We supply radio sets to a large maker of ready-to-fly gliders and small electric aircraft, and its buyers reopen our prices every year. We need our own small radio-control servo: a box with one turning output that moves a control surface to the angle that the receiver commands.

1. At 4.8 V: 0.25 N m at stall, 0.08 N m in steady work, and 60 degrees in 0.20 s unloaded.
2. Pulses of 1 to 2 ms, every 20 ms, command 45 degrees each way. A faulty pulse must not let it damage itself.
3. Supply one arm for a 1.2 mm pushrod wire, giving at least 4.5 mm of travel each way and 25 N at stall. It must set within 1.5 degrees of square at neutral. Free play: 2 degrees at most.
4. The output must also take our customers' arms: 25-tooth spline, 4.9 mm across.
5. It drops into a tray opening of 33 x 19.4 mm. Four fixings stand on 39 x 9.2 mm, with rubber grommets of 4.4 mm neck. From the face on which it rests there are 28 mm free below and 18 mm above.
6. Mass: 28 g at most.
7. The receiver gives 4.8 to 6 V and 1 A at most, through three 0.64 mm square pins at 2.54 mm pitch: plus, ground, signal.
8. A jammed surface must not burn it out. A 15 N tug on the lead must not reach the electrical joints.
9. It works from 0 to 50 °C in damp air and dust, not in rain.
10. Worn working parts must be replaceable with a screwdriver.
11. We need 100,000 a year. This is a low-to-middle-priced product, and cost matters in every piece.
12. We have moulding, machining, sheet-metal and assembly shops, with outside suppliers for castings, powder metal, gears, springs, rubber, cable and electronics.

# The design

**What the control surface asks for**

1. **Load cases.** Stall sets strength. An arm radius of 6.4 mm gives 4.5 mm of travel at 45 degrees, and at 10 mm the stall force falls to 25 N. I take 7.7 mm: 7.7 x sin 45° = 5.4 mm, and 0.25 N m / 7.7 mm = 32 N. With the arm at 45 degrees a long pushrod sees 0.25 N m / (7.7 mm x cos 45°) = 46 N, and that sizes bearings and fixings.

2. **Motor and ratio.** A bought brushed can motor, 12 x 10 x 15 mm, gives 2.2 mN m at stall and 12,000 rpm free. The ratio is 200:1. With 60% efficiency, 2.2 x 200 x 0.6 = 264 mN m, which leaves about 5% for the drop in the bridge and lead. At 300 degrees per second the output turns at 50 rpm and the motor at 10,000. A winding with just that free speed would have nothing left for run-up and gear drag. At 12,000 rpm, 60 degrees take 60 / 360 = 0.167 s and the rotor's run-up adds about 0.01 s, so drag may take 12% of the speed, or 0.26 mN m at the motor. The price is 0.72 A at stall instead of 0.6 A, and a fifth more heat in the winding at the same torque. Bridge and lead together may then have about 0.3 ohm.

**Getting 200:1 through a 33 mm opening**

3. **Case size.** The body is 32 x 18.4 mm, half a millimetre a side inside the opening. Its 1 mm walls leave about 30 x 16.4 mm inside.

4. **Motor upright.** Lying lengthwise, can, boss and pinion take 17.5 mm. The remaining 12.5 mm doesn't hold a position sensor 16.4 mm long over its ears, and the drive would need a crown gear. Upright, the motor takes 10 mm of length and all the gears are spur gears.

5. **Four stages.** Three equal stages need 5.85:1 each, or 47 teeth against an 8-tooth pinion. At the last stage's module of 0.5 that wheel is 23.5 mm across, wider than the case. Four stages of 8:35, 8:30, 8:30 and 8:26 give 200:1, and the largest wheel is 13.8 mm across.

6. **Folded onto two pins.** In a straight line the centre distances add up to 28.3 mm. With half the motor and the output wheel's radius that makes 40 mm. So gears 1 and 3 turn separately on a centre pin, and gear 2 turns on an end pin above the motor. Motor and output axes are then 15 mm apart. The price is a small bridge over the motor pinion to seat the end pin, and a hollow hub on gear 2 to cover it.

**Teeth and pins at stall**

7. **Faces that grow with the load.** Allowing for friction, the tooth forces are about 1.8, 5, 17 and 38 N from the motor on (the last is 0.25 N m / 6.5 mm). Faces of 0.75, 1.0, 2.8 and 4.25 mm keep force / (face x module) at 8 to 18 MPa. Root stress is several times that; I estimate up to 70 MPa, to be tested. Unfilled acetal yields at about 65 MPa and damp nylon at about 45, so the pinions of gears 2 and 1 need a full root sum before release, and wider faces or a glass-filled grade if it bears the estimate out.

8. **Gear materials.** The pinion is hobbed brass. The fast gears are unfilled: nylon, then acetal. The slow ones are glass-filled: nylon, then PBT for the output, because nylon swells in damp air and would use up the play in its bearings. Metal gears would be stronger, but heavier and dearer.

9. **Pins held at both ends.** The 1.2 mm centre pin carries 38 N and 17 N. Held only in the deck, it would see (38.5 x 4.3 + 16.6 x 8.0) / 0.17 = 1,760 MPa. With its top in the cover this falls to about 650 MPa, which hardened steel carries.

**Holding the output straight**

10. **Two bronze bushes.** The pushrod pulls 7.2 mm above the upper bush's middle, and the bushes are 8.6 mm apart. With the tooth load added, the upper one sees up to 95 N and the lower one 70 N. Using the sensor's shaft as the lower bearing would save a bush, but would put that 70 N into a part made for measuring. Pressure is 95 / (5 x 1.8) = 11 MPa at slow speed, so ball bearings aren't worth their price. The 5 mm bore lets the 4.9 mm spline pass when the cover goes on.

11. **Sensor on the output axis.** A 5 kilohm potentiometer sits under the deck, its flatted shaft in the output gear. A geared sensor would add backlash to the reading. Ribs grip only the shaft's tip, so it can rock while the bushes take the side load.

12. **Stops.** A lug on the output gear meets two posts in the top cover at 90 degrees each way. The sensor's track covers 220 degrees, so the stops come first. At stall the lug takes 0.25 N m / 4.8 mm = 52 N.

13. **The arm.** It has six lobes on a 25-tooth spline. Six and 25 share no factor, so the lobes offer steps of 360 / 150 = 2.4 degrees, and the nearest is within 1.2 degrees of square.

**A case that moulds without slides**

14. **Three parts.** The middle case has a deck with a room on each side, cored from both ends. Top and bottom covers close it. All three are PA6-GF30. At this volume, moulding puts pin seats, motor pocket, stops and flanges into the parts at no extra operation.

15. **Screws from two sides.** The round platform over the output is almost as wide as the case. A screw head from above at the cable end would cut about 0.6 mm into it, so those two screws enter from below. The two at the motor end enter from above.

16. **Flanges.** They are 2 mm thick. The 4.4 mm holes open to the ends through 2.7 mm mouths, so that grommets slide in. The pushrod's moment puts 46 x 12.6 / 9.2 / 2 = 32 N on each fixing, and 32 x 3.7 / 6 = 20 MPa on the flange's root.

**Power, signal and lead**

17. **One board** lies under the motor, with the motor's tags soldered into it. Pips in the bottom cover clamp it against ledges. It limits current to the 0.72 A of a 4.8 V stall, and to 0.34 A while it reckons the winding hot. The model shows the board bare: its parts aren't drawn yet, and their fit has to be shown.

18. **Lead.** A rubber strain relief is moulded onto the lead, with a flange on each side of the end wall. The wires have a bow of slack inside.

**Making**

- Case parts, horn, plug and four gears: injection moulded. Gears have ring gates on their axes, and their scars lie in pockets of the piece above.
- Pinion: turned and hobbed. Bushes: sintered. Label: die cut. Strain relief: moulded onto the lead. Board: etched, then fitted with its parts.
- Bought: motor, potentiometer, pins, screws, washers, contacts.
- Bores of the pinned gears and the pins' seats: -0.015 / +0.05 mm. The output journals have 0.06 mm of play and need moulding within 0.01 mm.

**Assembly and service**

1. Screw the potentiometer under the deck. Press in both pins with an anvil below.
2. Glue in the motor, with its pinion on.
3. Add gears 1 and 2, the output gear with its bush, then gear 3. Grease them and fit the top cover with its bush.
4. Turn the case over. Fit the spacer, solder the board, which already carries the lead, to the potentiometer's wires and the motor's tags, seat the strain relief and put on the bottom cover. Then drive the four screws.
5. Fit label, horn, washer and screw. Latch the contacts into the plug.

For service, take off the horn and the four screws, and lift the top cover: the gears are then open. Loose bushes would need a press, so I supply the upper one in a spare top cover and the lower one in a spare output gear. A spare motor, pinion or potentiometer must come fitted in a middle case with board, lead, gear 1 and the output gear, which is pressed on before the board covers the potentiometer. That last spare costs much of a servo: does the buyer accept it?

**Check against the brief**

| Target | Verdict |
|---|---|
| 0.25 N m stall | 0.25 calculated; efficiency and the strength of the teeth to be tested |
| 0.08 N m steady | motor heat to be tested |
| 0.20 s per 60° | 0.18 calculated with run-up, which leaves 12% of the speed for gear drag; to be tested |
| 45° each way, faulty pulses | 45° lies inside the 90° stops; faulty pulses to be tested, also with the pushrod blocked: they can take the arm to 85°, and past 45° it pulls harder than 46 N, at 85° 0.25 N m / (7.7 mm x cos 85°) = 373 N. Bearings and fixings aren't sized for that, so the controller must first be set to stop the arm close to 45° |
| Pushrod travel, force | travel met: 5.4 mm; the 1.4 mm holes take the 1.2 mm wire; force 32 N if the stall torque holds, to be tested |
| Arm within 1.5° | 1.2° by the lobes' steps; to be tested with moulding errors and free play. Half the estimated play already makes it 2.1°, so the controller needs a neutral trimmed to the fitted arm |
| Free play 2° | to be tested; estimate 1.8° |
| Customers' arms | sizes met: 25 teeth, 4.9 mm; fit to be tried on their arms |
| Opening and fixings | sizes met, at least 0.4 mm a side. The strain relief stands 6.4 mm out, so the servo goes in tilted; to be tried |
| 28 mm below, 18 mm above | met: 24.8 and 15.5 mm |
| 28 g | estimate 25 g; to be weighed |
| 1 A, receiver pins | about 0.72 A with the board's limit; to be tested at 6 V and on reversal; plug suits the pins |
| Jam, 15 N tug, climate | to be tested |
| Screwdriver service | met for gears 2 and 3, and for the upper bush, which comes in a spare top cover; to be tried for the output gear with the lower bush, which is pressed onto the potentiometer's shaft, and for gear 1, which lies partly under it; missed for motor, pinion and potentiometer, which are glued, pressed or soldered |
| Price, 100,000 a year | not costed; yield of the output journals to be tested |

Still open: there is no slip clutch, so a crash can strip a gear; does the buyer want a clutch or metal gears at their price? The seams have lips but no gasket; if dust or damp gets in, both need one. At an ordinary moulding tolerance of 0.1 mm some output journals would bind, so the moulds must prove 0.01 mm, or the bushes be bored to suit.

**Not yet serviceable throughout**

The model that follows has no ready-fitted middle case in its parts list, so a screwdriver can't replace a worn motor, pinion or potentiometer. That holds up release until the buyer has answered.

design.py (build123d, millimetres) builds the pieces and their assembly, and ends with product, the parts list, where each made piece names the folder of its shop programs. Its other words: bodies: what moves as one, the first standing still; joins: how the copies of a body hold; joints: a tree, each at 0 in the pose drawn; flexible: thin and springy; stops: copies that meet at the end of a range; couples: gears, screws, belts and cables; cables: drawn only; order: each copy with the way it comes from, and how far; show: about six seconds of the product at work; yearly: how many are made in a year; spec: the ratings, loads, sizes and flows of such a product; drives: what moves each axis; tools: tool points with their payload; tolerances: datums, sizes and fits that matter, by piece. Part 1 of 2:

FILE: design.py
"""Mini radio-control servo: three-part moulded case, can motor, four spur stages, potentiometer, board, lead and plug."""
from collections import namedtuple
from math import acos, cos, pi, radians, sin, tan

from build123d import *


# Case. Its three parts share one origin, the middle of the base.
LENGTH, WIDTH, CORNER_R, EDGE_R = 32, 18.4, 0.8, 0.4  # at the lower seam
DRAFT = 0.6
WALL, ROOF, RIB = 1, 1.1, 0.9
SLIP = 0.1  # play a side where one moulding locates another
STAND_OFF = 0.15  # left free at the end of a stack, so that the screws clamp what they should
Z_LOWER_SEAM, Z_SHOULDER, Z_LEDGE, Z_TOP = 2.6, 29, 30.2, 33
Z_UPPER_SEAM = 22.6
SEAM_BREAK = 0.12
TOP_INSET = (Z_UPPER_SEAM - Z_LOWER_SEAM) * tan(radians(DRAFT))
COVE, FLANGE_COVE = 0.5, 0.3
LIP, LIP_H, LIP_LEAD_IN, LEAD_IN, FLOOR_R = 0.8, 1, 0.2, 0.3, 0.3
LEDGE_X = (-11.2, 3.5)
PLATFORM_R, PLATFORM_DRAFT, HOUSING_BLEND = 8.8, 1.5, 2.5
HOUSING_FOOT_X, HOUSING_TOP_X, HOUSING_FOOT_W, HOUSING_TOP_W = -12.6, -10.5, 14.6, 13.6
PAD_X, PAD_W, PAD_H = 14.7, 15.8, 0.6  # roof over the two screws that enter from below
LABEL_X, LABEL_L, LABEL_W, LABEL_T, LABEL_R = -5.3, 8, 11.4, 0.1, 0.4

# Mounting flanges
FLANGE_SPAN, FLANGE_T, FLANGE_R, Z_FLANGE = 43.6, 2, 1.8, 24.8
MOUNT_PITCH, MOUNT_D, MOUNT_MOUTH = (39, 9.2), 4.4, 2.7

# Case screws: two from above at the motor end, two from below at the cable end
SCREW_X, SCREW_D, SCREW_HEAD = 13.4, 1.6, (3, 1.3)
SCREW_Y = 6.7
SCREW_RELIEF_R, NOTCH_H = 1.8, 1.7
UPPER_SCREW_L, LOWER_SCREW_L, SCREW_PILOT, SCREW_CLEAR = 28, 26, 1.3, 1.8
Z_PINS_MEET = (Z_LOWER_SEAM + Z_UPPER_SEAM) / 2  # the long screw holes are cored from both ends
COLUMN_R, Z_SPIGOT, SPIGOT_INSET = 1.9, 5.2, 0.9

# Gear train from the motor on. The pinion's teeth are thickened, and the wheel's thinned by that and the backlash (mm).
Stage = namedtuple("Stage", "module pinion wheel thicken backlash")
STAGES = [Stage(0.3, 8, 35, 0, 0.04), Stage(0.35, 8, 30, 0.02, 0.04), Stage(0.35, 8, 30, 0.02, 0.04), Stage(0.5, 8, 26, 0, 0.03)]
PRESSURE_ANGLE, SHIFT, PINION_ADDENDUM, WHEEL_ADDENDUM = 25, 0.3, 0.95, 1.05  # the last three in modules
ROOT_ROUND = 0.4  # height in modules over which each gap ends in one full round, tangent to both flanks
CENTRES = [s.module * (s.pinion + s.wheel) / 2 for s in STAGES]
RATIOS = [s.wheel / s.pinion for s in STAGES]
X_OUTPUT = 6.4
X_CENTRE = X_OUTPUT - CENTRES[3]
X_END, X_MOTOR = X_CENTRE - CENTRES[1], X_CENTRE - CENTRES[0]
TRAVEL = 90  # each way from neutral to the stops

# Levels of the gears, from and to
Z_DECK = (19.4, 20.4)
Z_PINION = (20.5, 22)
Z_WHEEL_1, Z_PINION_1 = (20.55, 21.3), (21.3, 22.55)
Z_WHEEL_2, Z_PINION_2 = (21.45, 22.45), (26.8, 30.1)
Z_WHEEL_3, Z_PINION_3 = (27.1, 29.9), (22.6, 27.1)
Z_WHEEL_4 = (22.65, 26.9)
TIP_BEVEL = (0.5, 0.6)  # under the output wheel's tips, in and up: the first pinion clears them with all its end play
Z_GEAR_TOP = Z_PINION_2[1]
GREASE, END_PLAY = 0.05, 0.15  # under each gear, and over it
GATE_D, GATE_SCAR = 2.1, 0.5  # ring gate on top of each compound gear, inside the pinions' roots; the most that a gate leaves standing
RUNNING = 0.03  # across each gear pin, with the nylon conditioned; the moulds' core pins are lapped to suit
PILOT_PLAY = 0.03  # across the pilots of motor and potentiometer
PIN_HOLE_LIMITS = (-0.015, 0.05)  # on the compound gears' bores and the pins' seats in the middle case
CENTRE_PIN_D, END_PIN_D = 1.2, 1
PIN_PLAY, PIN_BITE = 0.01, 0.025  # three flats grip each pin in the middle case; the top cover locates on the pins and shuts them in
PIN_BOSS_R, COVER_BOSS_R, Z_PIN_BOSS = 1.5, 1.7, Z_GEAR_TOP + SLIP + END_PLAY
CENTRE_PIN_L, END_PIN_L, Z_PIN_TOP = 15, 9, 32
Z_CENTRE_PIN, Z_END_PIN = Z_PIN_TOP - CENTRE_PIN_L, Z_PIN_TOP - END_PIN_L
TOWER_R, TOWER_ROOM_R, TOWER_FOOT_R = 2.8, 1.85, 3.3  # bridge over the pinion that seats the end pin
Z_TOWER_FOOT, Z_TOWER_ROOF, Z_TOWER = 21.2, 22.2, 25.3
GEAR_HUB_R, HAT_R, HAT_WALL, Z_HAT = 1.4, 3, 0.85, 26.3
WEB_R, WEB_T = (1.8, 3.5), 1.4  # the third wheel is cored to a web

# Output shaft and its two bushes, one in the top cover and one in the gear
BUSH_BORE, BUSH_D, BUSH_L, Z_BUSH, Z_OUTPUT = 5, 8, 2, 30.2, 21.6
BUSH_RIBS, BUSH_RIB_D, BUSH_PRESS = 24, 8.2, 0.09  # a straight knurl that bites into its seat
BUSH_PLAY = 0.06  # across each journal as moulded; it leaves room for the bush's press, warmth, damp and the horn screw
JOURNAL_D = BUSH_BORE - BUSH_PLAY
PEDESTAL_R, Z_BOSS, COLLAR_R = 3.6, 23.9, 2.85  # the lower bush runs on a boss of the deck
LUG_W, LUG_R, LUG_H, STOP_T, STOP_Y = 3, (4.1, 5.55), 2.2, 1.7, (4.05, 8.1)
SPLINE_TEETH, SPLINE_D, SPLINE_ROOT = 25, 4.9, 4.45  # the 25-tooth, 4.9 mm spline of micro and mini servos
SPLINE_L, SPLINE_GRIP, Z_SHAFT_END = 3.2, 0.015, 36.9  # the horn is a push fit, tight by SPLINE_GRIP a side
SHAFT_GATE_D = 2.9  # ring gate on the shaft's end, inside the horn's seat
CRUSH_R, CRUSH_PITCH, CRUSH, CRUSH_L = 0.3, 1.3, 0.045, 1.3  # ribs that grip only the tip of the potentiometer's flats

# Horn
HORN_LOBES, HORN_REACH, HORN_LOBE_W, HORN_VALLEY_R, HORN_HOLE, HORN_T = 6, 7.7, 4.4, 1.9, 1.4, 1.6
HORN_HUB_D, Z_HORN, HORN_ANGLE = 7.7, (33.7, 39.2), -7
DISH_R, DISH_DEPTH, DISH_BLEND = (3.5, 4.3), 0.8, 1
FLARE_R, FLARE_H = 5.3, 1.2  # the hub widens under the dish
WASHER, WASHER_TEETH, WASHER_NOTCH = (2.5, 6.8, 0.5), 12, (0.9, 0.6)
HORN_SCREW_D, HORN_SCREW_HEAD = 2.3, (5.7, 1.4)
HORN_SCREW_L, HORN_SCREW_PILOT = 8, 1.9

# Motor, potentiometer and board
MOTOR_D, MOTOR_FLATS, MOTOR_L, MOTOR_BOSS, MOTOR_TAIL, MOTOR_SHAFT_D, PINION_BORE = 12, 10, 15, (4, 1), (3, 0.7), 1, 0.99
FLAT_PLAY = 0.05  # between each flat of the can and its pocket
MOTOR_KEY, MOTOR_KEY_Y = (1.2, 0.8), 4.4  # a peg of the deck in the can's one locating hole: it goes in one way round
SPACER = (3.2, 7, 0.5)  # nylon washer that stands the motor off the board
TAG, TAG_Y, TAG_HOLE, TAIL_HOLE = (0.3, 1, 1.8), 4.3, 1.4, 3.2
POT_W, POT_H, POT_COLLAR, POT_SHAFT_D, POT_FLATS, Z_POT_SHAFT = 9.6, 4.4, (4, 1), 3, 2, 27.8
POT_EAR_PITCH, POT_EAR_W, POT_EAR_T, POT_EAR_HOLE, POT_BOSS_R = 12.8, 3.6, 0.6, 1.9, 1.5
POT_PEG, POT_PEG_AT = (1, 1), (3.4, 3.4)
Z_POT = Z_DECK[0] - SLIP  # it seats on its ears, just clear of the deck
Z_POT_EAR, Z_POT_SOCKET = Z_POT - POT_H + POT_EAR_T, Z_POT_SHAFT + 0.3
POT_PITCH, POT_LEG, POT_LEG_Y = 2.5, (0.8, 0.3, 2), -4.2
POT_SCREW_D, POT_SCREW_L, POT_SCREW_HEAD, POT_SCREW_PILOT = 1.7, 4, (3.4, 1.2), 1.4
BOARD_T, BOARD_X, BOARD_W = 0.8, (-14.6, 13.6), 16
Z_BOARD = Z_DECK[0] - MOTOR_L - SPACER[2] - BOARD_T
PIP_R, PIP_Y, PIP_CRUSH = 0.35, 7.7, 0.04  # pips of the bottom cover clamp the board against the ledges
LEAD_PAD_X, LEAD_PAD_PITCH, LEAD_HOLE = 8.6, 2.2, 0.9
POT_PAD_Y, POT_HOLE, POT_WIRE_D = -5.6, 0.7, 0.6
LOOP_R, LOOP_Y = 2.1, 3  # slack in the potentiometer's wires, to solder them with the board lifted out

# Lead, strain relief and plug
WIRE_D, Z_LEAD = 1.15, 4.7
RELIEF_W, RELIEF_H, RELIEF_OUT, RELIEF_BEAD = 4.7, 2.4, 6.4, (0.12, 1.8)
RELIEF_FLANGE = (1, 6.6)  # thickness and width
RELIEF_SQUEEZE = 0.3  # by which its neck is larger than the case's notch
LEAD_WEB, LEAD_BOW = 0.6, 0.7  # web between the wires, and their slack over the board
PLUG_PITCH, PLUG_L, PLUG_W, PLUG_T = 2.54, 14, 8, 2.7
PLUG_NOSE_L, PLUG_GRIP_H, PLUG_RIM = 9, 0.6, (0.7, 0.3)
WINDOW_X, WINDOW_W, GROOVE_DEPTH = (1.2, 5), 1.4, 0.2
CAVITY, PLUG_FRONT, PLUG_ENTRY = (1.95, 1.58), 0.8, 0.9
CONTACT_L, CONTACT_W, CONTACT_H, CONTACT_T, LANCE_H = 11, 1.55, 1.2, 0.15, 0.55
PLUG_AT, PLUG_TURN = (-38.6, 10.7, 3.42), (8.5, 6, 7)

LEAD_WAY = [  # round the back of the case: middle of the lead, heading, and the side of the red wire
    ((27.2, 0, 4.6), (1, 0.4, 0.05), (0.35, -0.8, 0.45)),
    ((31, 5.8, 5.6), (0.1, 1, 0.1), (0.75, -0.1, 0.65)),
    ((27, 13.4, 5.6), (-0.9, 0.45, -0.1), (-0.25, -0.7, 0.65)),
    ((8, 15.5, 2.4), (-1, 0, -0.1), (0, 0.2, 1)),
    ((-12, 12.2, 1.5), (-1, -0.08, 0), (0, 0.85, 0.5)),
    ((-17.5, 12, 1.5), (-1, 0, 0.05), (0, 1, 0.15)),
]

ON_BASE = (Align.CENTER, Align.CENTER, Align.MIN)
HANGING = (Align.CENTER, Align.CENTER, Align.MAX)
UPPER_SCREWS = [(-SCREW_X, side * SCREW_Y) for side in (-1, 1)]
LOWER_SCREWS = [(SCREW_X, side * SCREW_Y) for side in (-1, 1)]
POT_SCREWS = [(X_OUTPUT + side * POT_EAR_PITCH / 2, 0) for side in (-1, 1)]


def level(z):
    return Plane.XY.offset(z)


def edges_at(part, z):
    return part.edges().filter_by(lambda e: abs(e.bounding_box().min.Z - z) < 1e-3 and abs(e.bounding_box().max.Z - z) < 1e-3)


def outline(z, inset=0):
    """The case's plan, drawn in by inset."""
    with BuildSketch() as plan:
        RectangleRounded(LENGTH - 2 * inset, WIDTH - 2 * inset, max(CORNER_R - inset, 0.5))
    return plan.sketch.moved(Location((0, 0, z)))


def columns(grow=0, at=UPPER_SCREWS + LOWER_SCREWS):
    """Plan of the corner blocks round the case screws."""
    with BuildSketch() as plan:
        with Locations([(x + 2 * x / abs(x), y + 2 * y / abs(y)) for x, y in at]):
            RectangleRounded(4 + 2 * (COLUMN_R + grow), 4 + 2 * (COLUMN_R + grow), COLUMN_R + grow)
    return plan.sketch


def room(z, inset):
    """Plan of the room between the walls and the corner blocks."""
    with BuildSketch() as plan:
        add(outline(0, inset))
        add(columns(), mode=Mode.SUBTRACT)
    return plan.sketch.moved(Location((0, 0, z)))


def relief_notch(x, grow=0):
    """Section of the notch in the end wall that holds the strain relief."""
    with BuildSketch(Plane.YZ.offset(x)) as notch:
        with Locations((0, Z_LOWER_SEAM)):
            Trapezoid(RELIEF_W + grow, Z_LEAD + RELIEF_H / 2 - Z_LOWER_SEAM + grow, 87, align=(Align.CENTER, Align.MIN))
    return notch.sketch


def tip_radius(stage, wheel):
    s = STAGES[stage]
    return s.module * (s.wheel / 2 + WHEEL_ADDENDUM - SHIFT if wheel else s.pinion / 2 + PINION_ADDENDUM + SHIFT)


def teeth(stage, wheel, z, toward):
    """Involute outline of a stage's wheel or pinion. A pinion turns a tooth to its mate, which lies toward that angle; a wheel, a gap."""
    s = STAGES[stage]
    m, count = s.module, s.wheel if wheel else s.pinion
    shift, alpha = -SHIFT if wheel else SHIFT, radians(PRESSURE_ANGLE)
    base, root, tip = m * count / 2 * cos(alpha), m * (count / 2 - 1.25 + shift), tip_radius(stage, wheel)
    thickness = pi / 2 + 2 * shift * tan(alpha) + (-s.thicken - s.backlash if wheel else s.thicken) / m
    foot = root + ROOT_ROUND * m
    start = max(base, foot)

    def point(r, tooth, side):
        pressure = acos(min(base / r, 1))
        half = thickness / count + tan(alpha) - alpha - tan(pressure) + pressure
        angle = radians(toward) + 2 * pi * (tooth + 0.5 * wheel) / count + side * half
        return r * cos(angle), r * sin(angle)

    arc, edges = Edge.make_three_point_arc, []
    for k in range(count):
        for side in (-1, 1):
            edges.append(arc(*(point(r, k, side) for r in (start, (start + tip) / 2, tip))))
            if foot < base:
                edges.append(Edge.make_line(point(foot, k, side), point(base, k, side)))
        edges.append(Edge.make_tangent_arc(point(foot, k, 1), -edges[-1].tangent_at(0), point(foot, k + 1, -1)))
        edges.append(arc(point(tip, k, -1), point(tip, k, 0), point(tip, k, 1)))
    face = Face(Wire(edges))
    return (face if face.normal_at().Z > 0 else -face).moved(Location((0, 0, z)))


def serration(count, root, tip, z):
    """Section of a straight knurl or spline between two diameters."""
    corners = []
    for k in range(count):
        for share, d in ((-0.42, root), (-0.12, tip), (0.12, tip), (0.42, root)):
            angle = 2 * pi * (k + share) / count
            corners.append((d / 2 * cos(angle), d / 2 * sin(angle)))
    with BuildSketch() as plan:
        Polygon(*corners, align=None)
    return plan.sketch.moved(Location((0, 0, z)))


def spline(z, grow=0):
    """Serration shared by the output shaft and the horn."""
    return serration(SPLINE_TEETH, SPLINE_ROOT + 2 * grow, SPLINE_D + 2 * grow, z)


def post(r, z0, z1, draft=1):
    """A round boss or core of radius r at z0 that narrows toward z1."""
    small = r - abs(z1 - z0) * tan(radians(draft))
    low, high = (r, small) if z1 > z0 else (small, r)
    return Solid.make_cone(low, high, abs(z1 - z0), level(min(z0, z1)))


def drafted(plan, amount, draft=DRAFT, radius=FLOOR_R):
    """A level plan drawn up or down by amount, its walls leaning in by the draft and its far edges rounded."""
    bodies = []
    for face in plan.faces():
        prism = Solid.extrude(face, (0, 0, amount))
        walls = [f for f in prism.faces() if abs(f.normal_at().Z) < 0.01]
        prism = prism.draft(walls, Plane(face.center(), z_dir=(0, 0, amount)), draft)
        bodies.append(prism.fillet(radius, edges_at(prism, face.center().Z + amount)))
    return bodies


def socket(d, z0, z1, lead=LEAD_IN):
    """A straight hole from its mouth at z0 to z1, with a lead-in."""
    way = 1 if z1 > z0 else -1
    with BuildPart() as hole:
        with BuildSketch(Plane.XZ):
            Polygon((0, z0), (d / 2 + lead * 0.6, z0), (d / 2, z0 + way * lead), (d / 2, z1), (0, z1), align=None)
        revolve(axis=Axis.Z)
    return hole.part


def pocketed_socket(d, z0, z_floor, z1):
    """A pin's hole from z0 up to z1, behind a pocket in which the gate scar of the gear below turns freely"""
    with BuildPart() as hole:
        add(post(GATE_D / 2 + SLIP, z0, z_floor))
        add(socket(d, z_floor, z1))
    return hole.part


def coved(half, z, cove):
    """Lengthwise section of a wall, half long to each side, that runs out at height z in a cove; a negative cove hangs under z."""
    with BuildSketch(Plane.XZ) as section:
        with BuildLine():
            for side in (-1, 1):
                SagittaArc((side * (half + abs(cove)), z), (side * (half - 0.1), z + 1.2 * cove), side * 0.2 * cove)
            Line((-half - abs(cove), z), (half + abs(cove), z))
            Line((0.1 - half, z + 1.2 * cove), (half - 0.1, z + 1.2 * cove))
        make_face()
    return section.sketch


def ledge_cove():
    """The cove at the housing's foot, which follows its side round the blend and onto the platform."""
    half = (HOUSING_FOOT_W + (HOUSING_TOP_W - HOUSING_FOOT_W) * (Z_LEDGE - Z_SHOULDER) / (Z_TOP - Z_SHOULDER)) / 2
    x0, x1 = LEDGE_X[0] + 0.2, LEDGE_X[1] - 0.9
    with BuildSketch() as plan:
        with Locations(((x0 + X_OUTPUT) / 2, 0)):
            Rectangle(X_OUTPUT - x0, 2 * half)
        with Locations((X_OUTPUT, 0)):
            Circle(PLATFORM_R - (Z_LEDGE - Z_SHOULDER + 2 * EDGE_R) * tan(radians(PLATFORM_DRAFT)))
        fillet(plan.vertices().filter_by_position(Axis.X, 0, X_OUTPUT - 2), HOUSING_BLEND)
        with Locations((x1, 0)):
            Rectangle(LENGTH, WIDTH, align=(Align.MIN, Align.CENTER), mode=Mode.SUBTRACT)
    path = Wire(plan.edges().filter_by(lambda e: e.center().Y > half - 0.1)).moved(Location((0, 0, Z_LEDGE)))
    with BuildPart() as cove:
        with BuildSketch(Plane.YZ.offset(x0)):
            with BuildLine():
                foot, crest = (half + COVE, Z_LEDGE), (half - 0.15, Z_LEDGE + 1.2 * COVE)
                SagittaArc(foot, crest, 0.2 * COVE)
                Polyline(crest, (crest[0], Z_LEDGE - 0.3), (foot[0], Z_LEDGE - 0.3), foot)
            make_face()
        sweep(path=path)
        mirror(about=Plane.XZ)
    return cove.part


def gear_housing(inset, z0, z1, corner):
    """The raised housing and the round platform as one body, drawn in by inset."""
    def plan_at(z):
        share = (z - Z_SHOULDER) / (Z_TOP - Z_SHOULDER)
        x = HOUSING_FOOT_X + (HOUSING_TOP_X - HOUSING_FOOT_X) * share + inset * 1.1
        return x, HOUSING_FOOT_W + (HOUSING_TOP_W - HOUSING_FOOT_W) * share - 2 * inset

    with BuildPart() as housing:
        for z in (z0, z1):
            x, w = plan_at(z)
            with BuildSketch(level(z)):
                with Locations(((x + X_OUTPUT) / 2, 0)):
                    RectangleRounded(X_OUTPUT - x, w, corner)
        loft(ruled=True)
        with Locations((X_OUTPUT, 0)):
            add(post(PLATFORM_R - inset, z0, z1, PLATFORM_DRAFT))
        if not inset:  # the sides sweep into the platform
            fillet(housing.edges().filter_by(lambda e: e.bounding_box().size.Z > 1 and 0 < e.center().X < X_OUTPUT - 2), HOUSING_BLEND)
        fillet(edges_at(housing, z1), EDGE_R)
    return housing.part


def stop_posts(ceiling):
    """Two ribs from the bush seat to the wall, which the output gear's lug meets"""
    z_post = Z_WHEEL_4[1] + END_PLAY + SLIP
    with BuildPart() as posts:
        with BuildSketch(level(ceiling)):
            with Locations([(X_OUTPUT - (LUG_W + STOP_T) / 2, side * sum(STOP_Y) / 2) for side in (-1, 1)]):
                Rectangle(STOP_T + 2 * (ceiling - Z_WHEEL_4[1] - LUG_H) * tan(radians(DRAFT)), STOP_Y[1] - STOP_Y[0])
        extrude(amount=z_post - ceiling, taper=DRAFT)
        with BuildSketch(level(Z_SHOULDER - ROOF / 2)):  # over the shoulder they end inside the platform's wall
            with Locations((X_OUTPUT, 0)):
                Circle(2 * PLATFORM_R)
                Circle(PLATFORM_R - ROOF / 2, mode=Mode.SUBTRACT)
        extrude(amount=Z_TOP, mode=Mode.SUBTRACT)
    return posts.part


def make_top_cover():
    ceiling = Z_TOP - ROOF
    with BuildPart() as cover:
        extrude(outline(Z_FLANGE, TOP_INSET), Z_LEDGE - Z_FLANGE, taper=DRAFT)
        with BuildSketch(Plane.XZ):  # the shoulders at both ends of the ledge
            for x, way in zip(LEDGE_X, (-1, 1)):
                Polygon((x, Z_SHOULDER), (x + way * LENGTH, Z_SHOULDER), (x + way * LENGTH, Z_TOP), (x - way * 0.3, Z_TOP), align=None)
        extrude(amount=WIDTH, both=True, mode=Mode.SUBTRACT)
        across = cover.edges().filter_by(Axis.Y).filter_by_position(Axis.X, LEDGE_X[0] - 1, LEDGE_X[1] + 1)
        fillet([e for z in (Z_SHOULDER, Z_LEDGE) for e in edges_at(cover, z) if e not in across], EDGE_R)
        extrude(outline(Z_UPPER_SEAM, TOP_INSET), Z_FLANGE - Z_UPPER_SEAM)

        with BuildSketch(level(Z_FLANGE)):  # flanges
            RectangleRounded(FLANGE_SPAN, WIDTH - 2 * TOP_INSET, FLANGE_R)
        extrude(amount=FLANGE_T, taper=DRAFT)
        for z, cove in ((Z_FLANGE + FLANGE_T, COVE), (Z_FLANGE, -FLANGE_COVE)):
            extrude(coved(LENGTH / 2 - TOP_INSET - 0.03, z, cove), WIDTH / 2 - TOP_INSET - CORNER_R, both=True)
        with BuildSketch(level(Z_FLANGE)):
            with GridLocations(*MOUNT_PITCH, 2, 2):
                Circle(MOUNT_D / 2)
            with GridLocations(FLANGE_SPAN, MOUNT_PITCH[1], 2, 2):
                Rectangle(MOUNT_D, MOUNT_MOUTH)
        extrude(amount=FLANGE_T, mode=Mode.SUBTRACT)

        with BuildSketch(level(Z_SHOULDER)):  # pad over the cable end's screws
            with Locations(((PAD_X + X_OUTPUT) / 2, 0)):
                RectangleRounded(PAD_X - X_OUTPUT, PAD_W, 0.5)
        extrude(amount=PAD_H, taper=10)
        add(gear_housing(0, Z_SHOULDER - 2 * EDGE_R, Z_TOP, CORNER_R))
        fillet(edges_at(cover, Z_SHOULDER).filter_by(lambda e: (e.center() - (HOUSING_FOOT_X, 0, Z_SHOULDER)).length < 0.1), 2 * COVE)
        add(ledge_cove())
        with Locations(UPPER_SCREWS):  # room for the screw heads
            add(post(SCREW_RELIEF_R + 0.2, Z_TOP, Z_SHOULDER, 3), mode=Mode.SUBTRACT)
        with BuildSketch(level(Z_TOP)):  # label recess
            with Locations((LABEL_X, 0)):
                RectangleRounded(LABEL_L + 0.3, LABEL_W + 0.3, 0.5)
        extrude(amount=-LABEL_T, mode=Mode.SUBTRACT)

        # Gear room
        add(drafted(room(Z_UPPER_SEAM, TOP_INSET + WALL), Z_SHOULDER - ROOF - Z_UPPER_SEAM), mode=Mode.SUBTRACT)
        z_room = Z_SHOULDER - ROOF - 2 * FLOOR_R
        with BuildSketch(level(z_room)):
            with Locations((sum(LEDGE_X) / 2, 0)):
                RectangleRounded(LEDGE_X[1] - LEDGE_X[0] - 2 * WALL, WIDTH - 2 * (TOP_INSET + WALL + 0.2), 1)
        extrude(amount=Z_LEDGE - ROOF - z_room, taper=1, mode=Mode.SUBTRACT)
        add(gear_housing(ROOF + 0.1, z_room, ceiling, 3), mode=Mode.SUBTRACT)
        with Locations((X_END, 0)):  # the sloping wall clears the second gear's pinion
            add(post(tip_radius(2, False) + 0.25, z_room, Z_PIN_BOSS), mode=Mode.SUBTRACT)

        # Bush seat, stop posts and pin sockets
        with Locations((X_OUTPUT, 0)):
            add(post(BUSH_RIB_D / 2 + WALL, ceiling, Z_BUSH))
        add(stop_posts(ceiling))
        with Locations((X_OUTPUT, 0)):
            add(socket(BUSH_RIB_D - BUSH_PRESS, Z_BUSH, Z_BUSH + BUSH_L), mode=Mode.SUBTRACT)
            add(socket(BUSH_BORE + 0.6, Z_BUSH + BUSH_L, Z_TOP, 0.1), mode=Mode.SUBTRACT)
        with BuildSketch(level(ceiling)):  # the end pin's boss is tied to the sloping wall
            with Locations((X_END - 1.1, 0)):
                Rectangle(2.2, 2 * PIN_BOSS_R - 0.4)
        extrude(amount=Z_PIN_BOSS - ceiling, taper=1)
        for x, d in ((X_CENTRE, CENTRE_PIN_D), (X_END, END_PIN_D)):
            with Locations((x, 0)):
                add(post(COVER_BOSS_R, ceiling + 0.1, Z_PIN_BOSS))
                add(pocketed_socket(d + PIN_PLAY, Z_PIN_BOSS, Z_GEAR_TOP + GATE_SCAR + GREASE, Z_PIN_TOP + SLIP), mode=Mode.SUBTRACT)

        with Locations(UPPER_SCREWS):
            add(post(SCREW_CLEAR / 2 + 0.07, Z_UPPER_SEAM, Z_SHOULDER, DRAFT), mode=Mode.SUBTRACT)
        with Locations(LOWER_SCREWS):
            add(socket(SCREW_PILOT, Z_UPPER_SEAM, NOTCH_H + LOWER_SCREW_L + 0.6), mode=Mode.SUBTRACT)
    return cover.part


def motor_seat():
    """The hole in the deck for the motor's boss, and the pinion's room in the tower"""
    with BuildPart() as seat:
        add(socket(MOTOR_BOSS[0] + PILOT_PLAY, Z_DECK[0], Z_DECK[0] + MOTOR_BOSS[1] + SLIP))
        add(post(TOWER_ROOM_R, Z_DECK[1], Z_TOWER_ROOF))
    return seat.part


def pin_seat(d, z0, z1):
    """A blind hole from z0 down to z1, with three flats that crush as the pin is pressed in"""
    with BuildPart() as seat:
        with BuildSketch(level(z0)):
            Circle(d / 2)
            RegularPolygon(d / 2 - PIN_BITE, 3, major_radius=False, mode=Mode.INTERSECT)
        extrude(amount=z1 - z0)
        add(post(d / 2 + 0.6 * LEAD_IN, z0, z0 - 1.5 * LEAD_IN, 30))
    return seat.part


def make_middle_case():
    inner_x, inner_y = LENGTH / 2 - WALL, WIDTH / 2 - WALL
    z_ledge = Z_BOARD + BOARD_T
    with BuildPart() as case:
        extrude(outline(Z_LOWER_SEAM), Z_UPPER_SEAM - Z_LOWER_SEAM, taper=DRAFT)

        # Motor room below the deck and gear tray above it
        add(drafted(room(Z_LOWER_SEAM, WALL), Z_DECK[0] - Z_LOWER_SEAM), mode=Mode.SUBTRACT)
        with BuildSketch(level(Z_LOWER_SEAM)):  # the bottom cover's screw bosses reach up into these corners
            add(outline(0, SPIGOT_INSET - SLIP))
            add(columns(0.2, UPPER_SCREWS), mode=Mode.INTERSECT)
        extrude(amount=Z_SPIGOT + STAND_OFF - Z_LOWER_SEAM, mode=Mode.SUBTRACT)
        add(drafted(room(Z_UPPER_SEAM, TOP_INSET + WALL), Z_DECK[1] - Z_UPPER_SEAM), mode=Mode.SUBTRACT)

        # Lips that locate the top cover
        lip_x, lip_y = SCREW_X - COLUMN_R - SLIP, SCREW_Y - COLUMN_R - SLIP
        lip_in = TOP_INSET + WALL + SLIP + LIP / 2
        lip_end = X_OUTPUT - 3  # short of the output wheel
        for grow, z0, z1 in ((0.3, Z_DECK[1], Z_UPPER_SEAM), (0, Z_UPPER_SEAM, Z_UPPER_SEAM + LIP_H)):
            with BuildSketch(level(z0)):
                for side in (-1, 1):
                    with Locations(((lip_end - lip_x - grow) / 2, side * (WIDTH / 2 - lip_in + grow / 2))):
                        Rectangle(lip_end + lip_x + grow, LIP + grow)
                with Locations((LENGTH / 2 - lip_in + grow / 2, 0)):
                    Rectangle(LIP + grow, 2 * (lip_y + grow))
            extrude(amount=z1 - z0, taper=0 if grow else 4)
        chamfer(edges_at(case, Z_UPPER_SEAM + LIP_H), LIP_LEAD_IN)

        # Seats of the gears
        with Locations((X_END, 0)):
            add(post(TOWER_FOOT_R, Z_DECK[1], Z_TOWER_FOOT))
            add(post(TOWER_R, Z_DECK[1], Z_END_PIN))
        with Locations((X_OUTPUT, 0)):
            add(post(PEDESTAL_R, Z_DECK[1], Z_OUTPUT - GREASE))
        with Locations((X_CENTRE, 0)):  # tower and pedestal are open to the first gear
            add(post(tip_radius(0, True) + 0.3, Z_TOWER, Z_DECK[1], DRAFT), mode=Mode.SUBTRACT)
        with Locations((X_END, 0)):
            add(post(PIN_BOSS_R + 0.2, Z_TOWER_ROOF, Z_TOWER))
        with Locations((X_CENTRE, 0)):  # which passes the pin's boss on its way in
            add(post(tip_radius(0, True) + SLIP, Z_TOWER, Z_TOWER_ROOF, DRAFT), mode=Mode.SUBTRACT)
            add(post(PIN_BOSS_R + 0.3, Z_DECK[1], Z_WHEEL_1[0] - GREASE))
        with Locations((X_OUTPUT, 0, Z_OUTPUT - GREASE)):
            Cylinder(JOURNAL_D / 2, Z_BOSS - Z_OUTPUT + GREASE, align=ON_BASE)
        chamfer(edges_at(case, Z_BOSS), LEAD_IN)

        # The motor's pocket: a partition and a rib at its flats, and its key. Ribs end as ledges for the board
        x_flats = [X_MOTOR + side * (MOTOR_FLATS / 2 + FLAT_PLAY) for side in (-1, 1)]
        with BuildSketch(level(Z_DECK[0])):
            with Locations((x_flats[1] + WALL / 2, 0)):
                Rectangle(WALL, 2 * inner_y + 0.2)
        extrude(amount=-POT_H, taper=DRAFT)
        with BuildSketch(level(Z_DECK[0])):
            for x, y in ((X_MOTOR, MOTOR_D / 2 + SLIP), (X_OUTPUT, inner_y - 1.3)):
                with Locations([(x, side * (y + inner_y + 0.3) / 2) for side in (-1, 1)]):
                    Rectangle(RIB + 0.3, inner_y + 0.3 - y)
            with Locations((x_flats[0], 0)):
                Rectangle(x_flats[0] + inner_x + 0.3, RIB + 0.3, align=(Align.MAX, Align.CENTER))
        extrude(amount=z_ledge - Z_DECK[0], taper=DRAFT)
        with Locations((X_MOTOR, MOTOR_KEY_Y)):
            add(post(MOTOR_KEY[0] / 2, Z_DECK[0], Z_DECK[0] - MOTOR_KEY[1], 10))
        with Locations((X_MOTOR, 0)):
            add(motor_seat(), mode=Mode.SUBTRACT)

        # Bosses under the deck for the centre pin and the potentiometer's ears
        with BuildSketch(level(Z_DECK[0])):  # from the partition to the nearer ear's boss
            with Locations((x_flats[1] + WALL / 2, 0)):
                Rectangle(X_CENTRE + PIN_BOSS_R - x_flats[1] - WALL / 2, 2 * PIN_BOSS_R + 0.4, align=(Align.MIN, Align.CENTER))
        extrude(amount=Z_CENTRE_PIN - WALL - Z_DECK[0], taper=DRAFT)
        with BuildSketch(level(Z_DECK[0])):  # the outer boss is tied to the end wall
            with Locations(POT_SCREWS[1]):
                Rectangle(inner_x + 0.3 - POT_SCREWS[1][0], RIB + 0.3, align=(Align.MIN, Align.CENTER))
        extrude(amount=Z_POT_EAR - Z_DECK[0], taper=DRAFT)
        with Locations(POT_SCREWS):
            add(post(POT_BOSS_R, Z_DECK[0], Z_POT_EAR))
            add(socket(POT_SCREW_PILOT, Z_POT_EAR, Z_POT - POT_H + POT_SCREW_L + 0.6), mode=Mode.SUBTRACT)
        with Locations((X_OUTPUT, 0)):
            add(socket(POT_COLLAR[0] + PILOT_PLAY, Z_DECK[0], Z_DECK[0] + POT_COLLAR[1]), mode=Mode.SUBTRACT)
            add(post(POT_SHAFT_D / 2 + 0.2, Z_DECK[0], Z_BOSS, DRAFT), mode=Mode.SUBTRACT)
            with Locations(POT_PEG_AT):
                add(socket(POT_PEG[0] + SLIP / 2, *Z_DECK), mode=Mode.SUBTRACT)
        for x, d, z0, z1 in ((X_CENTRE, CENTRE_PIN_D, Z_WHEEL_1[0] - GREASE, Z_CENTRE_PIN), (X_END, END_PIN_D, Z_TOWER, Z_END_PIN)):
            with Locations((x, 0)):
                add(pin_seat(d, z0, z1), mode=Mode.SUBTRACT)

        extrude(relief_notch(LENGTH / 2 - 2 * WALL), 3 * WALL, mode=Mode.SUBTRACT)
        with Locations(UPPER_SCREWS + LOWER_SCREWS):
            for z in (Z_LOWER_SEAM, Z_UPPER_SEAM):
                add(post(SCREW_CLEAR / 2 + abs(z - Z_PINS_MEET) * tan(radians(DRAFT)), z, Z_PINS_MEET, DRAFT), mode=Mode.SUBTRACT)
    return case.part


def make_bottom_cover():
    with BuildPart() as cover:
        extrude(outline(Z_LOWER_SEAM), -Z_LOWER_SEAM, taper=1)
        fillet(edges_at(cover, 0), EDGE_R)
        chamfer(edges_at(cover, Z_LOWER_SEAM), SEAM_BREAK)

        # Lip that enters the middle case and keeps the board in
        with BuildSketch(level(Z_LOWER_SEAM)):
            add(outline(0, WALL + SLIP))
            add(columns(SLIP, LOWER_SCREWS), mode=Mode.SUBTRACT)
            with Locations((LENGTH / 2, 0)):
                Rectangle(2 * (LENGTH / 2 - BOARD_X[1] + 0.2), WIDTH, mode=Mode.SUBTRACT)
        extrude(amount=Z_BOARD - STAND_OFF - Z_LOWER_SEAM)
        with BuildSketch(level(WALL)):
            add(outline(0, WALL + SLIP + LIP))
            add(columns(at=UPPER_SCREWS), mode=Mode.SUBTRACT)
            add(columns(LIP, LOWER_SCREWS), mode=Mode.SUBTRACT)
        extrude(amount=Z_BOARD - WALL, mode=Mode.SUBTRACT)
        fillet(edges_at(cover, WALL), FLOOR_R)
        with Locations([(x, side * PIP_Y) for x in (X_MOTOR, X_OUTPUT) for side in (-1, 1)]):  # under the middle case's ledges
            add(post(PIP_R, Z_BOARD - STAND_OFF, Z_BOARD + PIP_CRUSH, 20))

        # Bosses for the screws from above
        with BuildSketch(level(Z_LOWER_SEAM)):
            add(outline(0, SPIGOT_INSET))
            add(columns(at=UPPER_SCREWS), mode=Mode.INTERSECT)
        extrude(amount=Z_SPIGOT - Z_LOWER_SEAM)
        chamfer(edges_at(cover, Z_SPIGOT), 0.15)
        with Locations(UPPER_SCREWS):
            add(socket(SCREW_PILOT, Z_SPIGOT, 0), mode=Mode.SUBTRACT)

        # Corner notches for the heads of the screws from below
        add(drafted(columns(SCREW_RELIEF_R - COLUMN_R, LOWER_SCREWS), NOTCH_H, 2, 0.15), mode=Mode.SUBTRACT)
        with Locations(LOWER_SCREWS):
            Cylinder(SCREW_CLEAR / 2, Z_LOWER_SEAM, align=ON_BASE, mode=Mode.SUBTRACT)
    return cover.part


def make_pinion():
    """Brass motor pinion"""
    with BuildPart() as pinion:
        extrude(teeth(0, False, 0, 0), Z_PINION[1] - Z_PINION[0])
        add(socket(PINION_BORE, 0, Z_PINION[1] - Z_PINION[0], 0.15), mode=Mode.SUBTRACT)
    return pinion.part


def make_first_gear():
    """Wheel below, pinion above"""
    wheel, top = Z_WHEEL_1[1] - Z_WHEEL_1[0], Z_PINION_1[1] - Z_WHEEL_1[0]
    with BuildPart() as gear:
        extrude(teeth(0, True, 0, 180), wheel)
        extrude(teeth(1, False, wheel, 180), top - wheel)
        add(socket(CENTRE_PIN_D + RUNNING, 0, top), mode=Mode.SUBTRACT)
    return gear.part


def make_second_gear():
    """Wheel, a tall hollow hub that covers the deck's tower, and pinion"""
    z0 = Z_WHEEL_2[0]
    ceiling, roof, neck, top = (z - z0 for z in (Z_TOWER + GREASE, Z_HAT, *Z_PINION_2))
    with BuildPart() as gear:
        extrude(teeth(1, True, 0, 0), Z_WHEEL_2[1] - z0)
        add(post(HAT_R + HAT_WALL, 0, roof))
        fillet(edges_at(gear, roof), 0.5)
        add(post(tip_radius(2, False) + 0.2, roof, neck, 5))
        extrude(teeth(2, False, neck, 0), top - neck)
        add(post(HAT_R, 0, ceiling), mode=Mode.SUBTRACT)
        add(socket(END_PIN_D + RUNNING, ceiling, top), mode=Mode.SUBTRACT)
    return gear.part


def make_third_gear():
    """Pinion below, wheel above"""
    z0 = Z_PINION_3[0]
    under, over, top = Z_WHEEL_3[0] - z0, Z_WHEEL_3[1] - z0, Z_GEAR_TOP - z0
    with BuildPart() as gear:
        extrude(teeth(3, False, 0, 0), under)
        extrude(teeth(2, True, under, 180), over - under)
        with BuildSketch(level(over)):  # the wheel is cored to a web
            Circle(WEB_R[1])
            Circle(WEB_R[0], mode=Mode.SUBTRACT)
        extrude(amount=under + WEB_T - over, mode=Mode.SUBTRACT)
        add(post(GEAR_HUB_R, over, top))
        add(pocketed_socket(CENTRE_PIN_D + RUNNING, 0, GATE_SCAR, top), mode=Mode.SUBTRACT)
    return gear.part


def pot_flats(z, grow=0):
    """Section of the potentiometer's flatted shaft."""
    with BuildSketch() as plan:
        Circle(POT_SHAFT_D / 2 + grow)
        Rectangle(POT_FLATS + 2 * grow, 2 * POT_SHAFT_D, mode=Mode.INTERSECT)
    return plan.sketch.moved(Location((0, 0, z)))


def make_output_gear():
    """Wheel with stop lug, journal and spline; below, a seat for the lower bush and a socket for the potentiometer"""
    under, over = (z - Z_OUTPUT for z in Z_WHEEL_4)
    collar, journal, end = Z_BUSH - END_PLAY - Z_OUTPUT, Z_BUSH + BUSH_L + 0.1 - Z_OUTPUT, Z_SHAFT_END - Z_OUTPUT
    web, floor = Z_BOSS + 2 * SLIP - Z_OUTPUT, Z_POT_SOCKET - Z_OUTPUT
    with BuildPart() as gear:
        extrude(teeth(3, True, under, 180), over - under)
        with BuildSketch(Plane.XZ):
            tip, (inward, up) = tip_radius(3, True), TIP_BEVEL
            Polygon((tip - inward, under), (tip + inward, under), (tip + inward, under + 2 * up), align=None)
        revolve(axis=Axis.Z, mode=Mode.SUBTRACT)
        add(post(LUG_R[0] - 0.05, over, web + WEB_T), mode=Mode.SUBTRACT)
        add(post(BUSH_RIB_D / 2 + WALL, under, 0))
        add(post(COLLAR_R, web + WEB_T, collar, DRAFT))
        with BuildSketch(level(collar)):
            Circle(JOURNAL_D / 2)
        extrude(amount=journal - collar)
        add(post(JOURNAL_D / 2, journal, end - SPLINE_L, DRAFT))
        extrude(spline(end - SPLINE_L), SPLINE_L - LEAD_IN)
        add(post(SPLINE_ROOT / 2 - 0.02, end - LEAD_IN, end, 30))
        with BuildSketch(level(over)):  # stop lug
            with Locations((sum(LUG_R) / 2, 0)):
                RectangleRounded(LUG_R[1] - LUG_R[0], LUG_W, 0.2)
        extrude(amount=LUG_H)
        add(socket(BUSH_RIB_D - BUSH_PRESS, 0, BUSH_L), mode=Mode.SUBTRACT)
        add(post(BUSH_BORE / 2 + 0.2, BUSH_L, web), mode=Mode.SUBTRACT)
        extrude(pot_flats(web, 0.18), floor - web, taper=DRAFT, mode=Mode.SUBTRACT)
        extrude(pot_flats(web, 0.37), LEAD_IN, taper=35, mode=Mode.SUBTRACT)
        with GridLocations(POT_FLATS + 2 * (CRUSH_R - CRUSH), CRUSH_PITCH, 2, 2):  # the shaft may rock, and slide along its flats
            add(Solid.make_cylinder(CRUSH_R, CRUSH_L, level(floor - CRUSH_L)))
            add(post(CRUSH_R, floor - CRUSH_L, floor - CRUSH_L - 0.7, 18))
        add(post(HORN_SCREW_PILOT / 2 + (end - floor) * tan(radians(DRAFT)), floor, end, DRAFT), mode=Mode.SUBTRACT)  # the horn guides the screw in
    return gear.part


def bush_outline(z):
    return serration(BUSH_RIBS, BUSH_D, BUSH_RIB_D, z)


def make_bush():
    """Oil-filled output bush, knurled by its die"""
    bore, outside, land = BUSH_BORE / 2, BUSH_D / 2, 0.15  # each chamfer ends in a land, so that the punches have no feather edge
    half = [(bore, 0.1), (bore + 0.05, 0.1), (bore + 0.15, 0), (outside - land - 0.2, 0), (outside - land, 0.2), (BUSH_RIB_D, 0.2)]
    with BuildPart() as bush:
        with BuildSketch(Plane.XZ):
            Polygon(*half, *[(r, BUSH_L - z) for r, z in reversed(half)], align=None)
        revolve(axis=Axis.Z)
        extrude(bush_outline(0), BUSH_L, mode=Mode.INTERSECT)
    return bush.part


def make_horn():
    seat, top = Z_SHAFT_END - Z_HORN[0], Z_HORN[1] - Z_HORN[0]
    with BuildPart() as horn:
        with BuildSketch(level(top - HORN_T)) as star:
            with PolarLocations(HORN_REACH / 2, HORN_LOBES, HORN_ANGLE):
                SlotCenterToCenter(HORN_REACH, HORN_LOBE_W)
            fillet(star.vertices().filter_by(lambda v: Vector(v).length < HORN_REACH - 1), HORN_VALLEY_R)
        extrude(amount=HORN_T)
        fillet(edges_at(horn, top), 0.2)
        add(post(HORN_HUB_D / 2, top - HORN_T, 0))
        fillet(edges_at(horn, 0), 0.3)
        with Locations(level(top - HORN_T)):
            Cone(HORN_HUB_D / 2 - 0.1, FLARE_R, FLARE_H, align=HANGING)
        with Locations(level(top)):
            with PolarLocations(HORN_REACH, HORN_LOBES, HORN_ANGLE):
                Hole(HORN_HOLE / 2)
            Cone(*DISH_R, DISH_DEPTH, align=HANGING, mode=Mode.SUBTRACT)
            Hole(WASHER[0] / 2)
        fillet(edges_at(horn, top).filter_by(GeomType.CIRCLE).filter_by(lambda e: abs(e.radius - DISH_R[1]) < 1e-3), DISH_BLEND)
        extrude(spline(0, -SPLINE_GRIP), seat, mode=Mode.SUBTRACT)
        add(post(SPLINE_D / 2 + 0.15, 0, 0.5, 45), mode=Mode.SUBTRACT)
        add(post(SHAFT_GATE_D / 2 + SLIP, seat, seat + GATE_SCAR), mode=Mode.SUBTRACT)  # room for the shaft's gate scar
    return horn.part


def make_label():
    with BuildPart() as label:
        with BuildSketch():
            RectangleRounded(LABEL_L, LABEL_W, LABEL_R)
        extrude(amount=LABEL_T)
    return label.part


def lead_in_relief(past=0):
    """The stretch of the flat lead that the strain relief is moulded onto, and so much more at each end."""
    back = WALL + RELIEF_FLANGE[0] + SLIP + past
    with BuildPart() as lead:
        with BuildSketch(Plane.YZ.offset(-back)):
            with GridLocations(WIRE_D, 0, 3, 1):
                Circle(WIRE_D / 2)
            Rectangle(2 * WIRE_D, LEAD_WEB)
        extrude(amount=back + RELIEF_OUT + past)
    return lead.part


def make_strain_relief():
    """Moulded onto the lead, in a grade that fuses to its PVC. Its origin is where the lead's axis leaves the end wall."""
    thick, wide = RELIEF_FLANGE
    low = Z_LOWER_SEAM - Z_LEAD
    with BuildPart() as relief:
        with BuildSketch(Plane.YZ):
            RectangleRounded(RELIEF_W, RELIEF_H, 0.8)
        extrude(amount=RELIEF_OUT - RELIEF_BEAD[1])
        with BuildSketch(Plane.YZ.offset(RELIEF_OUT)):
            RectangleRounded(RELIEF_W + 2 * RELIEF_BEAD[0], RELIEF_H + 2 * RELIEF_BEAD[0], 0.9)
        extrude(amount=-RELIEF_BEAD[1])
        fillet(relief.faces().sort_by(Axis.X)[-1].edges(), 0.35)
        for x in (0, -WALL - thick - SLIP):  # a flange on each side of the wall
            with BuildSketch(Plane.YZ.offset(x)):
                RectangleRounded(wide, -2 * low, 0.5)
            extrude(amount=thick)
        extrude(relief_notch(0, RELIEF_SQUEEZE).moved(Location((0, 0, -Z_LEAD))), -WALL - SLIP)
        add(lead_in_relief(), mode=Mode.SUBTRACT)
    return relief.part


def plug_cavities():
    """The three contact cavities, cored from the rear."""
    with BuildPart() as cavities:
        with BuildSketch(Plane.YZ.offset(PLUG_L)):
            with GridLocations(PLUG_PITCH, 0, 3, 1):
                Rectangle(*CAVITY)
        extrude(amount=PLUG_FRONT - PLUG_L, taper=0.5)
    return cavities.part


def plug_entries():
    """Entries for the receiver's 0.64 mm square pins at 2.54 mm pitch."""
    with BuildPart() as entries:
        for size, depth, taper in ((PLUG_ENTRY, PLUG_FRONT, 0), (PLUG_ENTRY + 0.4, 0.3, 35)):
            with BuildSketch(Plane.YZ):
                with GridLocations(PLUG_PITCH, 0, 3, 1):
                    Rectangle(size, size)
            extrude(amount=depth, taper=taper)
    return entries.part


def make_plug():
    """Its origin is the middle of its front face."""
    with BuildPart() as plug:
        with BuildSketch(Plane.YZ):
            RectangleRounded(PLUG_W, PLUG_T, 0.25)
        extrude(amount=PLUG_NOSE_L)
        chamfer(plug.faces().sort_by(Axis.X)[0].edges(), 0.2)
        for x, grow in ((PLUG_NOSE_L, 0), (PLUG_L - PLUG_RIM[0], PLUG_RIM[1])):
            with BuildSketch(Plane.YZ.offset(x)):
                with Locations((0, PLUG_GRIP_H / 2)):
                    RectangleRounded(PLUG_W + 2 * grow, PLUG_T + PLUG_GRIP_H + 2 * grow, 0.25)
            extrude(amount=PLUG_L - x)
        for x, depth in ((PLUG_NOSE_L, GROOVE_DEPTH), (WINDOW_X[1], PLUG_T / 2)):  # grooves and latch windows
            with BuildSketch(level(PLUG_T / 2)):
                with Locations(((WINDOW_X[0] + x) / 2, 0)):
                    with GridLocations(0, PLUG_PITCH, 1, 3):
                        Rectangle(x - WINDOW_X[0], WINDOW_W)
            extrude(amount=-depth, mode=Mode.SUBTRACT)
        add(plug_cavities(), mode=Mode.SUBTRACT)
        add(plug_entries(), mode=Mode.SUBTRACT)
    return plug.part


def make_contact():
    """Crimp socket: box, latch lance, and the crimped barrels as one block"""
    box_l, lance_end = 5.5, WINDOW_X[1] - PLUG_FRONT - 2 * SLIP
    with BuildPart() as contact:
        with BuildSketch(Plane.YZ):
            Rectangle(CONTACT_W, CONTACT_H)
            Rectangle(CONTACT_W - 2 * CONTACT_T, 0.64, mode=Mode.SUBTRACT)
        extrude(amount=box_l)
        with Locations((0, 0, -CONTACT_H / 2)):
            Box(CONTACT_L, 0.9, CONTACT_T, align=(Align.MIN, Align.CENTER, Align.MIN))
        with BuildSketch(Plane.YZ.offset(CONTACT_L)):
            RectangleRounded(CONTACT_W, CONTACT_H, 0.3)
        extrude(amount=-3)
        with BuildSketch(Plane.XZ):
            z = CONTACT_H / 2
            Polygon((lance_end - 2.7, z), (lance_end - 2, z), (lance_end, z + LANCE_H - CONTACT_T), (lance_end, z + LANCE_H), align=None)
        extrude(amount=WINDOW_W / 2 - 0.1, both=True)
    return contact.part


def board_plan():
    with BuildSketch() as plan:
        with Locations((sum(BOARD_X) / 2, 0)):
            Rectangle(BOARD_X[1] - BOARD_X[0], 2 * (SCREW_Y - COLUMN_R - 0.2))
        Rectangle(2 * (SCREW_X - COLUMN_R - 0.2), BOARD_W)
        fillet(plan.vertices(), 0.6)
    return plan.sketch


LEAD_PADS = [(LEAD_PAD_X, k * LEAD_PAD_PITCH) for k in (-1, 0, 1)]  # plus, ground, signal
POT_PADS = [(X_OUTPUT + k * POT_PITCH, POT_PAD_Y) for k in (-1, 0, 1)]  # 3.3 V, wiper, ground
MOTOR_PADS = [(X_MOTOR, side * TAG_Y) for side in (-1, 1)]


def make_board():
    """The bare control board"""
    with BuildPart() as board:
        extrude(board_plan(), BOARD_T)
        for at, d in ((LEAD_PADS, LEAD_HOLE), (POT_PADS, POT_HOLE), (MOTOR_PADS, TAG_HOLE), ([(X_MOTOR, 0)], TAIL_HOLE)):
            with Locations(at):
                Hole(d / 2)
    return board.part


def make_motor():
    """Flat-sided can, plastic end cap and tags, hanging from the front face"""
    with BuildPart() as motor:
        with BuildSketch():
            Circle(MOTOR_D / 2)
            Rectangle(MOTOR_FLATS, 2 * MOTOR_D, mode=Mode.INTERSECT)
        extrude(amount=-MOTOR_L)
        fillet(edges_at(motor, 0), 0.6)
        chamfer(edges_at(motor, -MOTOR_L), 0.3)
        Cylinder(MOTOR_BOSS[0] / 2, MOTOR_BOSS[1], align=ON_BASE)
        chamfer(edges_at(motor, MOTOR_BOSS[1]), 0.2)
        with Locations((0, 0, -MOTOR_L)):
            Cylinder(MOTOR_TAIL[0] / 2, MOTOR_TAIL[1], align=HANGING)
            with GridLocations(0, 2 * TAG_Y, 1, 2):
                Box(TAG[1], TAG[0], TAG[2], align=HANGING)
        with Locations((0, 0, MOTOR_BOSS[1])):
            Hole(MOTOR_SHAFT_D / 2 + 0.02, MOTOR_L)
        with Locations((0, MOTOR_KEY_Y)):
            Hole((MOTOR_KEY[0] + SLIP) / 2, MOTOR_KEY[1] + 0.2)
        with Locations((0, 0, -1.5)):
            Cylinder(4.2, 10, align=HANGING, mode=Mode.SUBTRACT)
    return motor.part


def make_rotor():
    """Shaft and armature"""
    with BuildPart() as rotor:
        with Locations((0, 0, Z_PINION[1] - Z_DECK[0])):
            Cylinder(MOTOR_SHAFT_D / 2, MOTOR_L + 2, align=HANGING)
        chamfer(edges_at(rotor, Z_PINION[1] - Z_DECK[0]), 0.1)
        with Locations((0, 0, -1.6)):
            Cylinder(4, 9.8, align=HANGING)
    return rotor.part

def make_potentiometer():
    """Body, collar, locating peg, back plate with two ears and three legs, hanging from the face under the deck"""
    with BuildPart() as pot:
        with BuildSketch():
            RectangleRounded(POT_W, POT_W, 0.6)
        extrude(amount=-POT_H)
        with BuildSketch(level(-POT_H)):
            SlotCenterToCenter(POT_EAR_PITCH, POT_EAR_W)
            with GridLocations(POT_EAR_PITCH, 0, 2, 1):
                Circle(POT_EAR_HOLE / 2, mode=Mode.SUBTRACT)
        extrude(amount=POT_EAR_T)
        Cylinder(POT_COLLAR[0] / 2, POT_COLLAR[1], align=ON_BASE)
        with Locations(POT_PEG_AT):
            Cylinder(POT_PEG[0] / 2, POT_PEG[1], align=ON_BASE)
        with Locations((0, POT_LEG_Y, -POT_H)):
            with GridLocations(POT_PITCH, 0, 3, 1):
                Box(*POT_LEG, align=HANGING)
        with Locations((0, 0, POT_COLLAR[1])):
            Hole(POT_SHAFT_D / 2 + 0.02, 3)
        with Locations((0, 0, -1)):
            Cylinder(3.6, 1.6, align=HANGING, mode=Mode.SUBTRACT)
    return pot.part


def make_pot_shaft():
    """Wiper disc and flatted shaft"""
    z_flats = Z_BOSS - 0.3 - Z_POT
    with BuildPart() as shaft:
        with Locations((0, 0, -1.05)):
            Cylinder(3.4, 1.5, align=HANGING)
            Cylinder(POT_SHAFT_D / 2, z_flats + 1.05, align=ON_BASE)
        extrude(pot_flats(z_flats), Z_POT_SHAFT - Z_POT - z_flats)
        chamfer(shaft.faces().sort_by(Axis.Z)[-1].edges(), 0.25)
    return shaft.part


def make_pin(d, length):
    with BuildPart() as pin:
        Cylinder(d / 2, length, align=ON_BASE)
        chamfer(pin.edges().filter_by(GeomType.CIRCLE), d / 10)
    return pin.part


def make_screw(d, length, head, crown):
    """Cross-recessed thread-forming screw; crown is the radius of the head's edge."""
    with BuildPart() as screw:
        Cylinder(head[0] / 2, head[1], align=ON_BASE)
        fillet(edges_at(screw, head[1]), crown)
        Cylinder(d / 2, length, align=HANGING)
        chamfer(edges_at(screw, -length), d / 6)
        for plane in (Plane.XZ, Plane.YZ):
            with BuildSketch(plane):
                Polygon((-0.6 * d, head[1]), (-0.15 * d, 0.3), (0.15 * d, 0.3), (0.6 * d, head[1]), align=None)
            extrude(amount=0.13 * d, both=True, mode=Mode.SUBTRACT)
    return screw.part


def make_lock_washer():
    """Its teeth are drawn pressed flat"""
    with BuildPart() as washer:
        with BuildSketch():
            Circle(WASHER[1] / 2)
            Circle(WASHER[0] / 2, mode=Mode.SUBTRACT)
            with PolarLocations(WASHER[1] / 2, WASHER_TEETH):
                Rectangle(2 * WASHER_NOTCH[0], WASHER_NOTCH[1], mode=Mode.SUBTRACT)
        extrude(amount=WASHER[2])
    return washer.part


def make_spacer():
    """Insulating washer on the motor's tail"""
    with BuildPart() as spacer:
        Cylinder(SPACER[1] / 2, SPACER[2], align=ON_BASE)
        Hole(SPACER[0] / 2)
    return spacer.part


PLUG_PLACE = Location(PLUG_AT, PLUG_TURN)
Z_WASHER = Z_HORN[1] - DISH_DEPTH

if __name__ == "__main__":
    upper_screw = make_screw(SCREW_D, UPPER_SCREW_L, SCREW_HEAD, 0.7)
    lower_screw = make_screw(SCREW_D, LOWER_SCREW_L, SCREW_HEAD, 0.7)
    pot_screw = make_screw(POT_SCREW_D, POT_SCREW_L, POT_SCREW_HEAD, 0.7)
    bush, contact = make_bush(), make_contact()
    assembly = Compound(children=[
        Location() * make_middle_case(),  # Middle case-1
        Location() * make_top_cover(),  # Top cover-1
        Location() * make_bottom_cover(),  # Bottom cover-1
        *[Location((x, y, Z_SHOULDER)) * upper_screw for x, y in UPPER_SCREWS],  # Upper case screw
        *[Location((x, y, NOTCH_H), (180, 0, 0)) * lower_screw for x, y in LOWER_SCREWS],  # Lower case screw
        Location((LABEL_X, 0, Z_TOP - LABEL_T)) * make_label(),  # Label-1
        Location((X_MOTOR, 0, Z_DECK[0])) * make_motor(),  # Motor-1
        Location((X_MOTOR, 0, Z_DECK[0])) * make_rotor(),  # Motor rotor-1
        Location((X_MOTOR, 0, Z_PINION[0])) * make_pinion(),  # Pinion-1
        Location((X_CENTRE, 0, Z_CENTRE_PIN)) * make_pin(CENTRE_PIN_D, CENTRE_PIN_L),  # Centre pin-1
        Location((X_END, 0, Z_END_PIN)) * make_pin(END_PIN_D, END_PIN_L),  # End pin-1
        Location((X_CENTRE, 0, Z_WHEEL_1[0])) * make_first_gear(),  # First gear-1
        Location((X_END, 0, Z_WHEEL_2[0])) * make_second_gear(),  # Second gear-1
        Location((X_CENTRE, 0, Z_PINION_3[0])) * make_third_gear(),  # Third gear-1
        Location((X_OUTPUT, 0, Z_OUTPUT)) * make_output_gear(),  # Output gear-1
        *[Location((X_OUTPUT, 0, z)) * bush for z in (Z_BUSH, Z_OUTPUT)],  # Output bush
        Location((X_OUTPUT, 0, Z_HORN[0])) * make_horn(),  # Horn-1
        Location((X_OUTPUT, 0, Z_WASHER)) * make_lock_washer(),  # Horn washer-1
        Location((X_OUTPUT, 0, Z_WASHER + WASHER[2])) * make_screw(HORN_SCREW_D, HORN_SCREW_L, HORN_SCREW_HEAD, 1.1),  # Horn screw-1
        Location((X_OUTPUT, 0, Z_POT)) * make_potentiometer(),  # Potentiometer-1
        Location((X_OUTPUT, 0, Z_POT)) * make_pot_shaft(),  # Potentiometer shaft-1
        *[Location((x, y, Z_POT - POT_H), (180, 0, 0)) * pot_screw for x, y in POT_SCREWS],  # Potentiometer screw
        Location((X_MOTOR, 0, Z_BOARD + BOARD_T)) * make_spacer(),  # Motor spacer-1
        Location((0, 0, Z_BOARD)) * make_board(),  # Control board-1
        Location((LENGTH / 2, 0, Z_LEAD)) * make_strain_relief(),  # Strain relief-1
        PLUG_PLACE * make_plug(),  # Plug housing-1
        *[PLUG_PLACE * Location((PLUG_FRONT + SLIP, k * PLUG_PITCH, 0)) * contact for k in (1, 0, -1)],  # Socket contact
    ])

CASE_FINISH = "#3a2c2a plastic"
MOTOR = "DC flat can motor 12 x 10 x 15 with locating hole, 4.8 V, 12000 rpm, 2.2 mNm and 0.72 A at stall, 1 mm shaft with knurled end"  # the knurl is drawn plain
POTENTIOMETER = "rotary potentiometer 5 kOhm linear, 9.6 mm, 220 degrees, flatted shaft, two mounting ears and locating peg"
UP, DOWN = [0, 0, 1], [0, 0, -1]
STALL_TORQUE = 0.25
HORN_HOLE_AT = [X_OUTPUT + HORN_REACH * cos(radians(HORN_ANGLE)), HORN_REACH * sin(radians(HORN_ANGLE)), Z_HORN[1]]
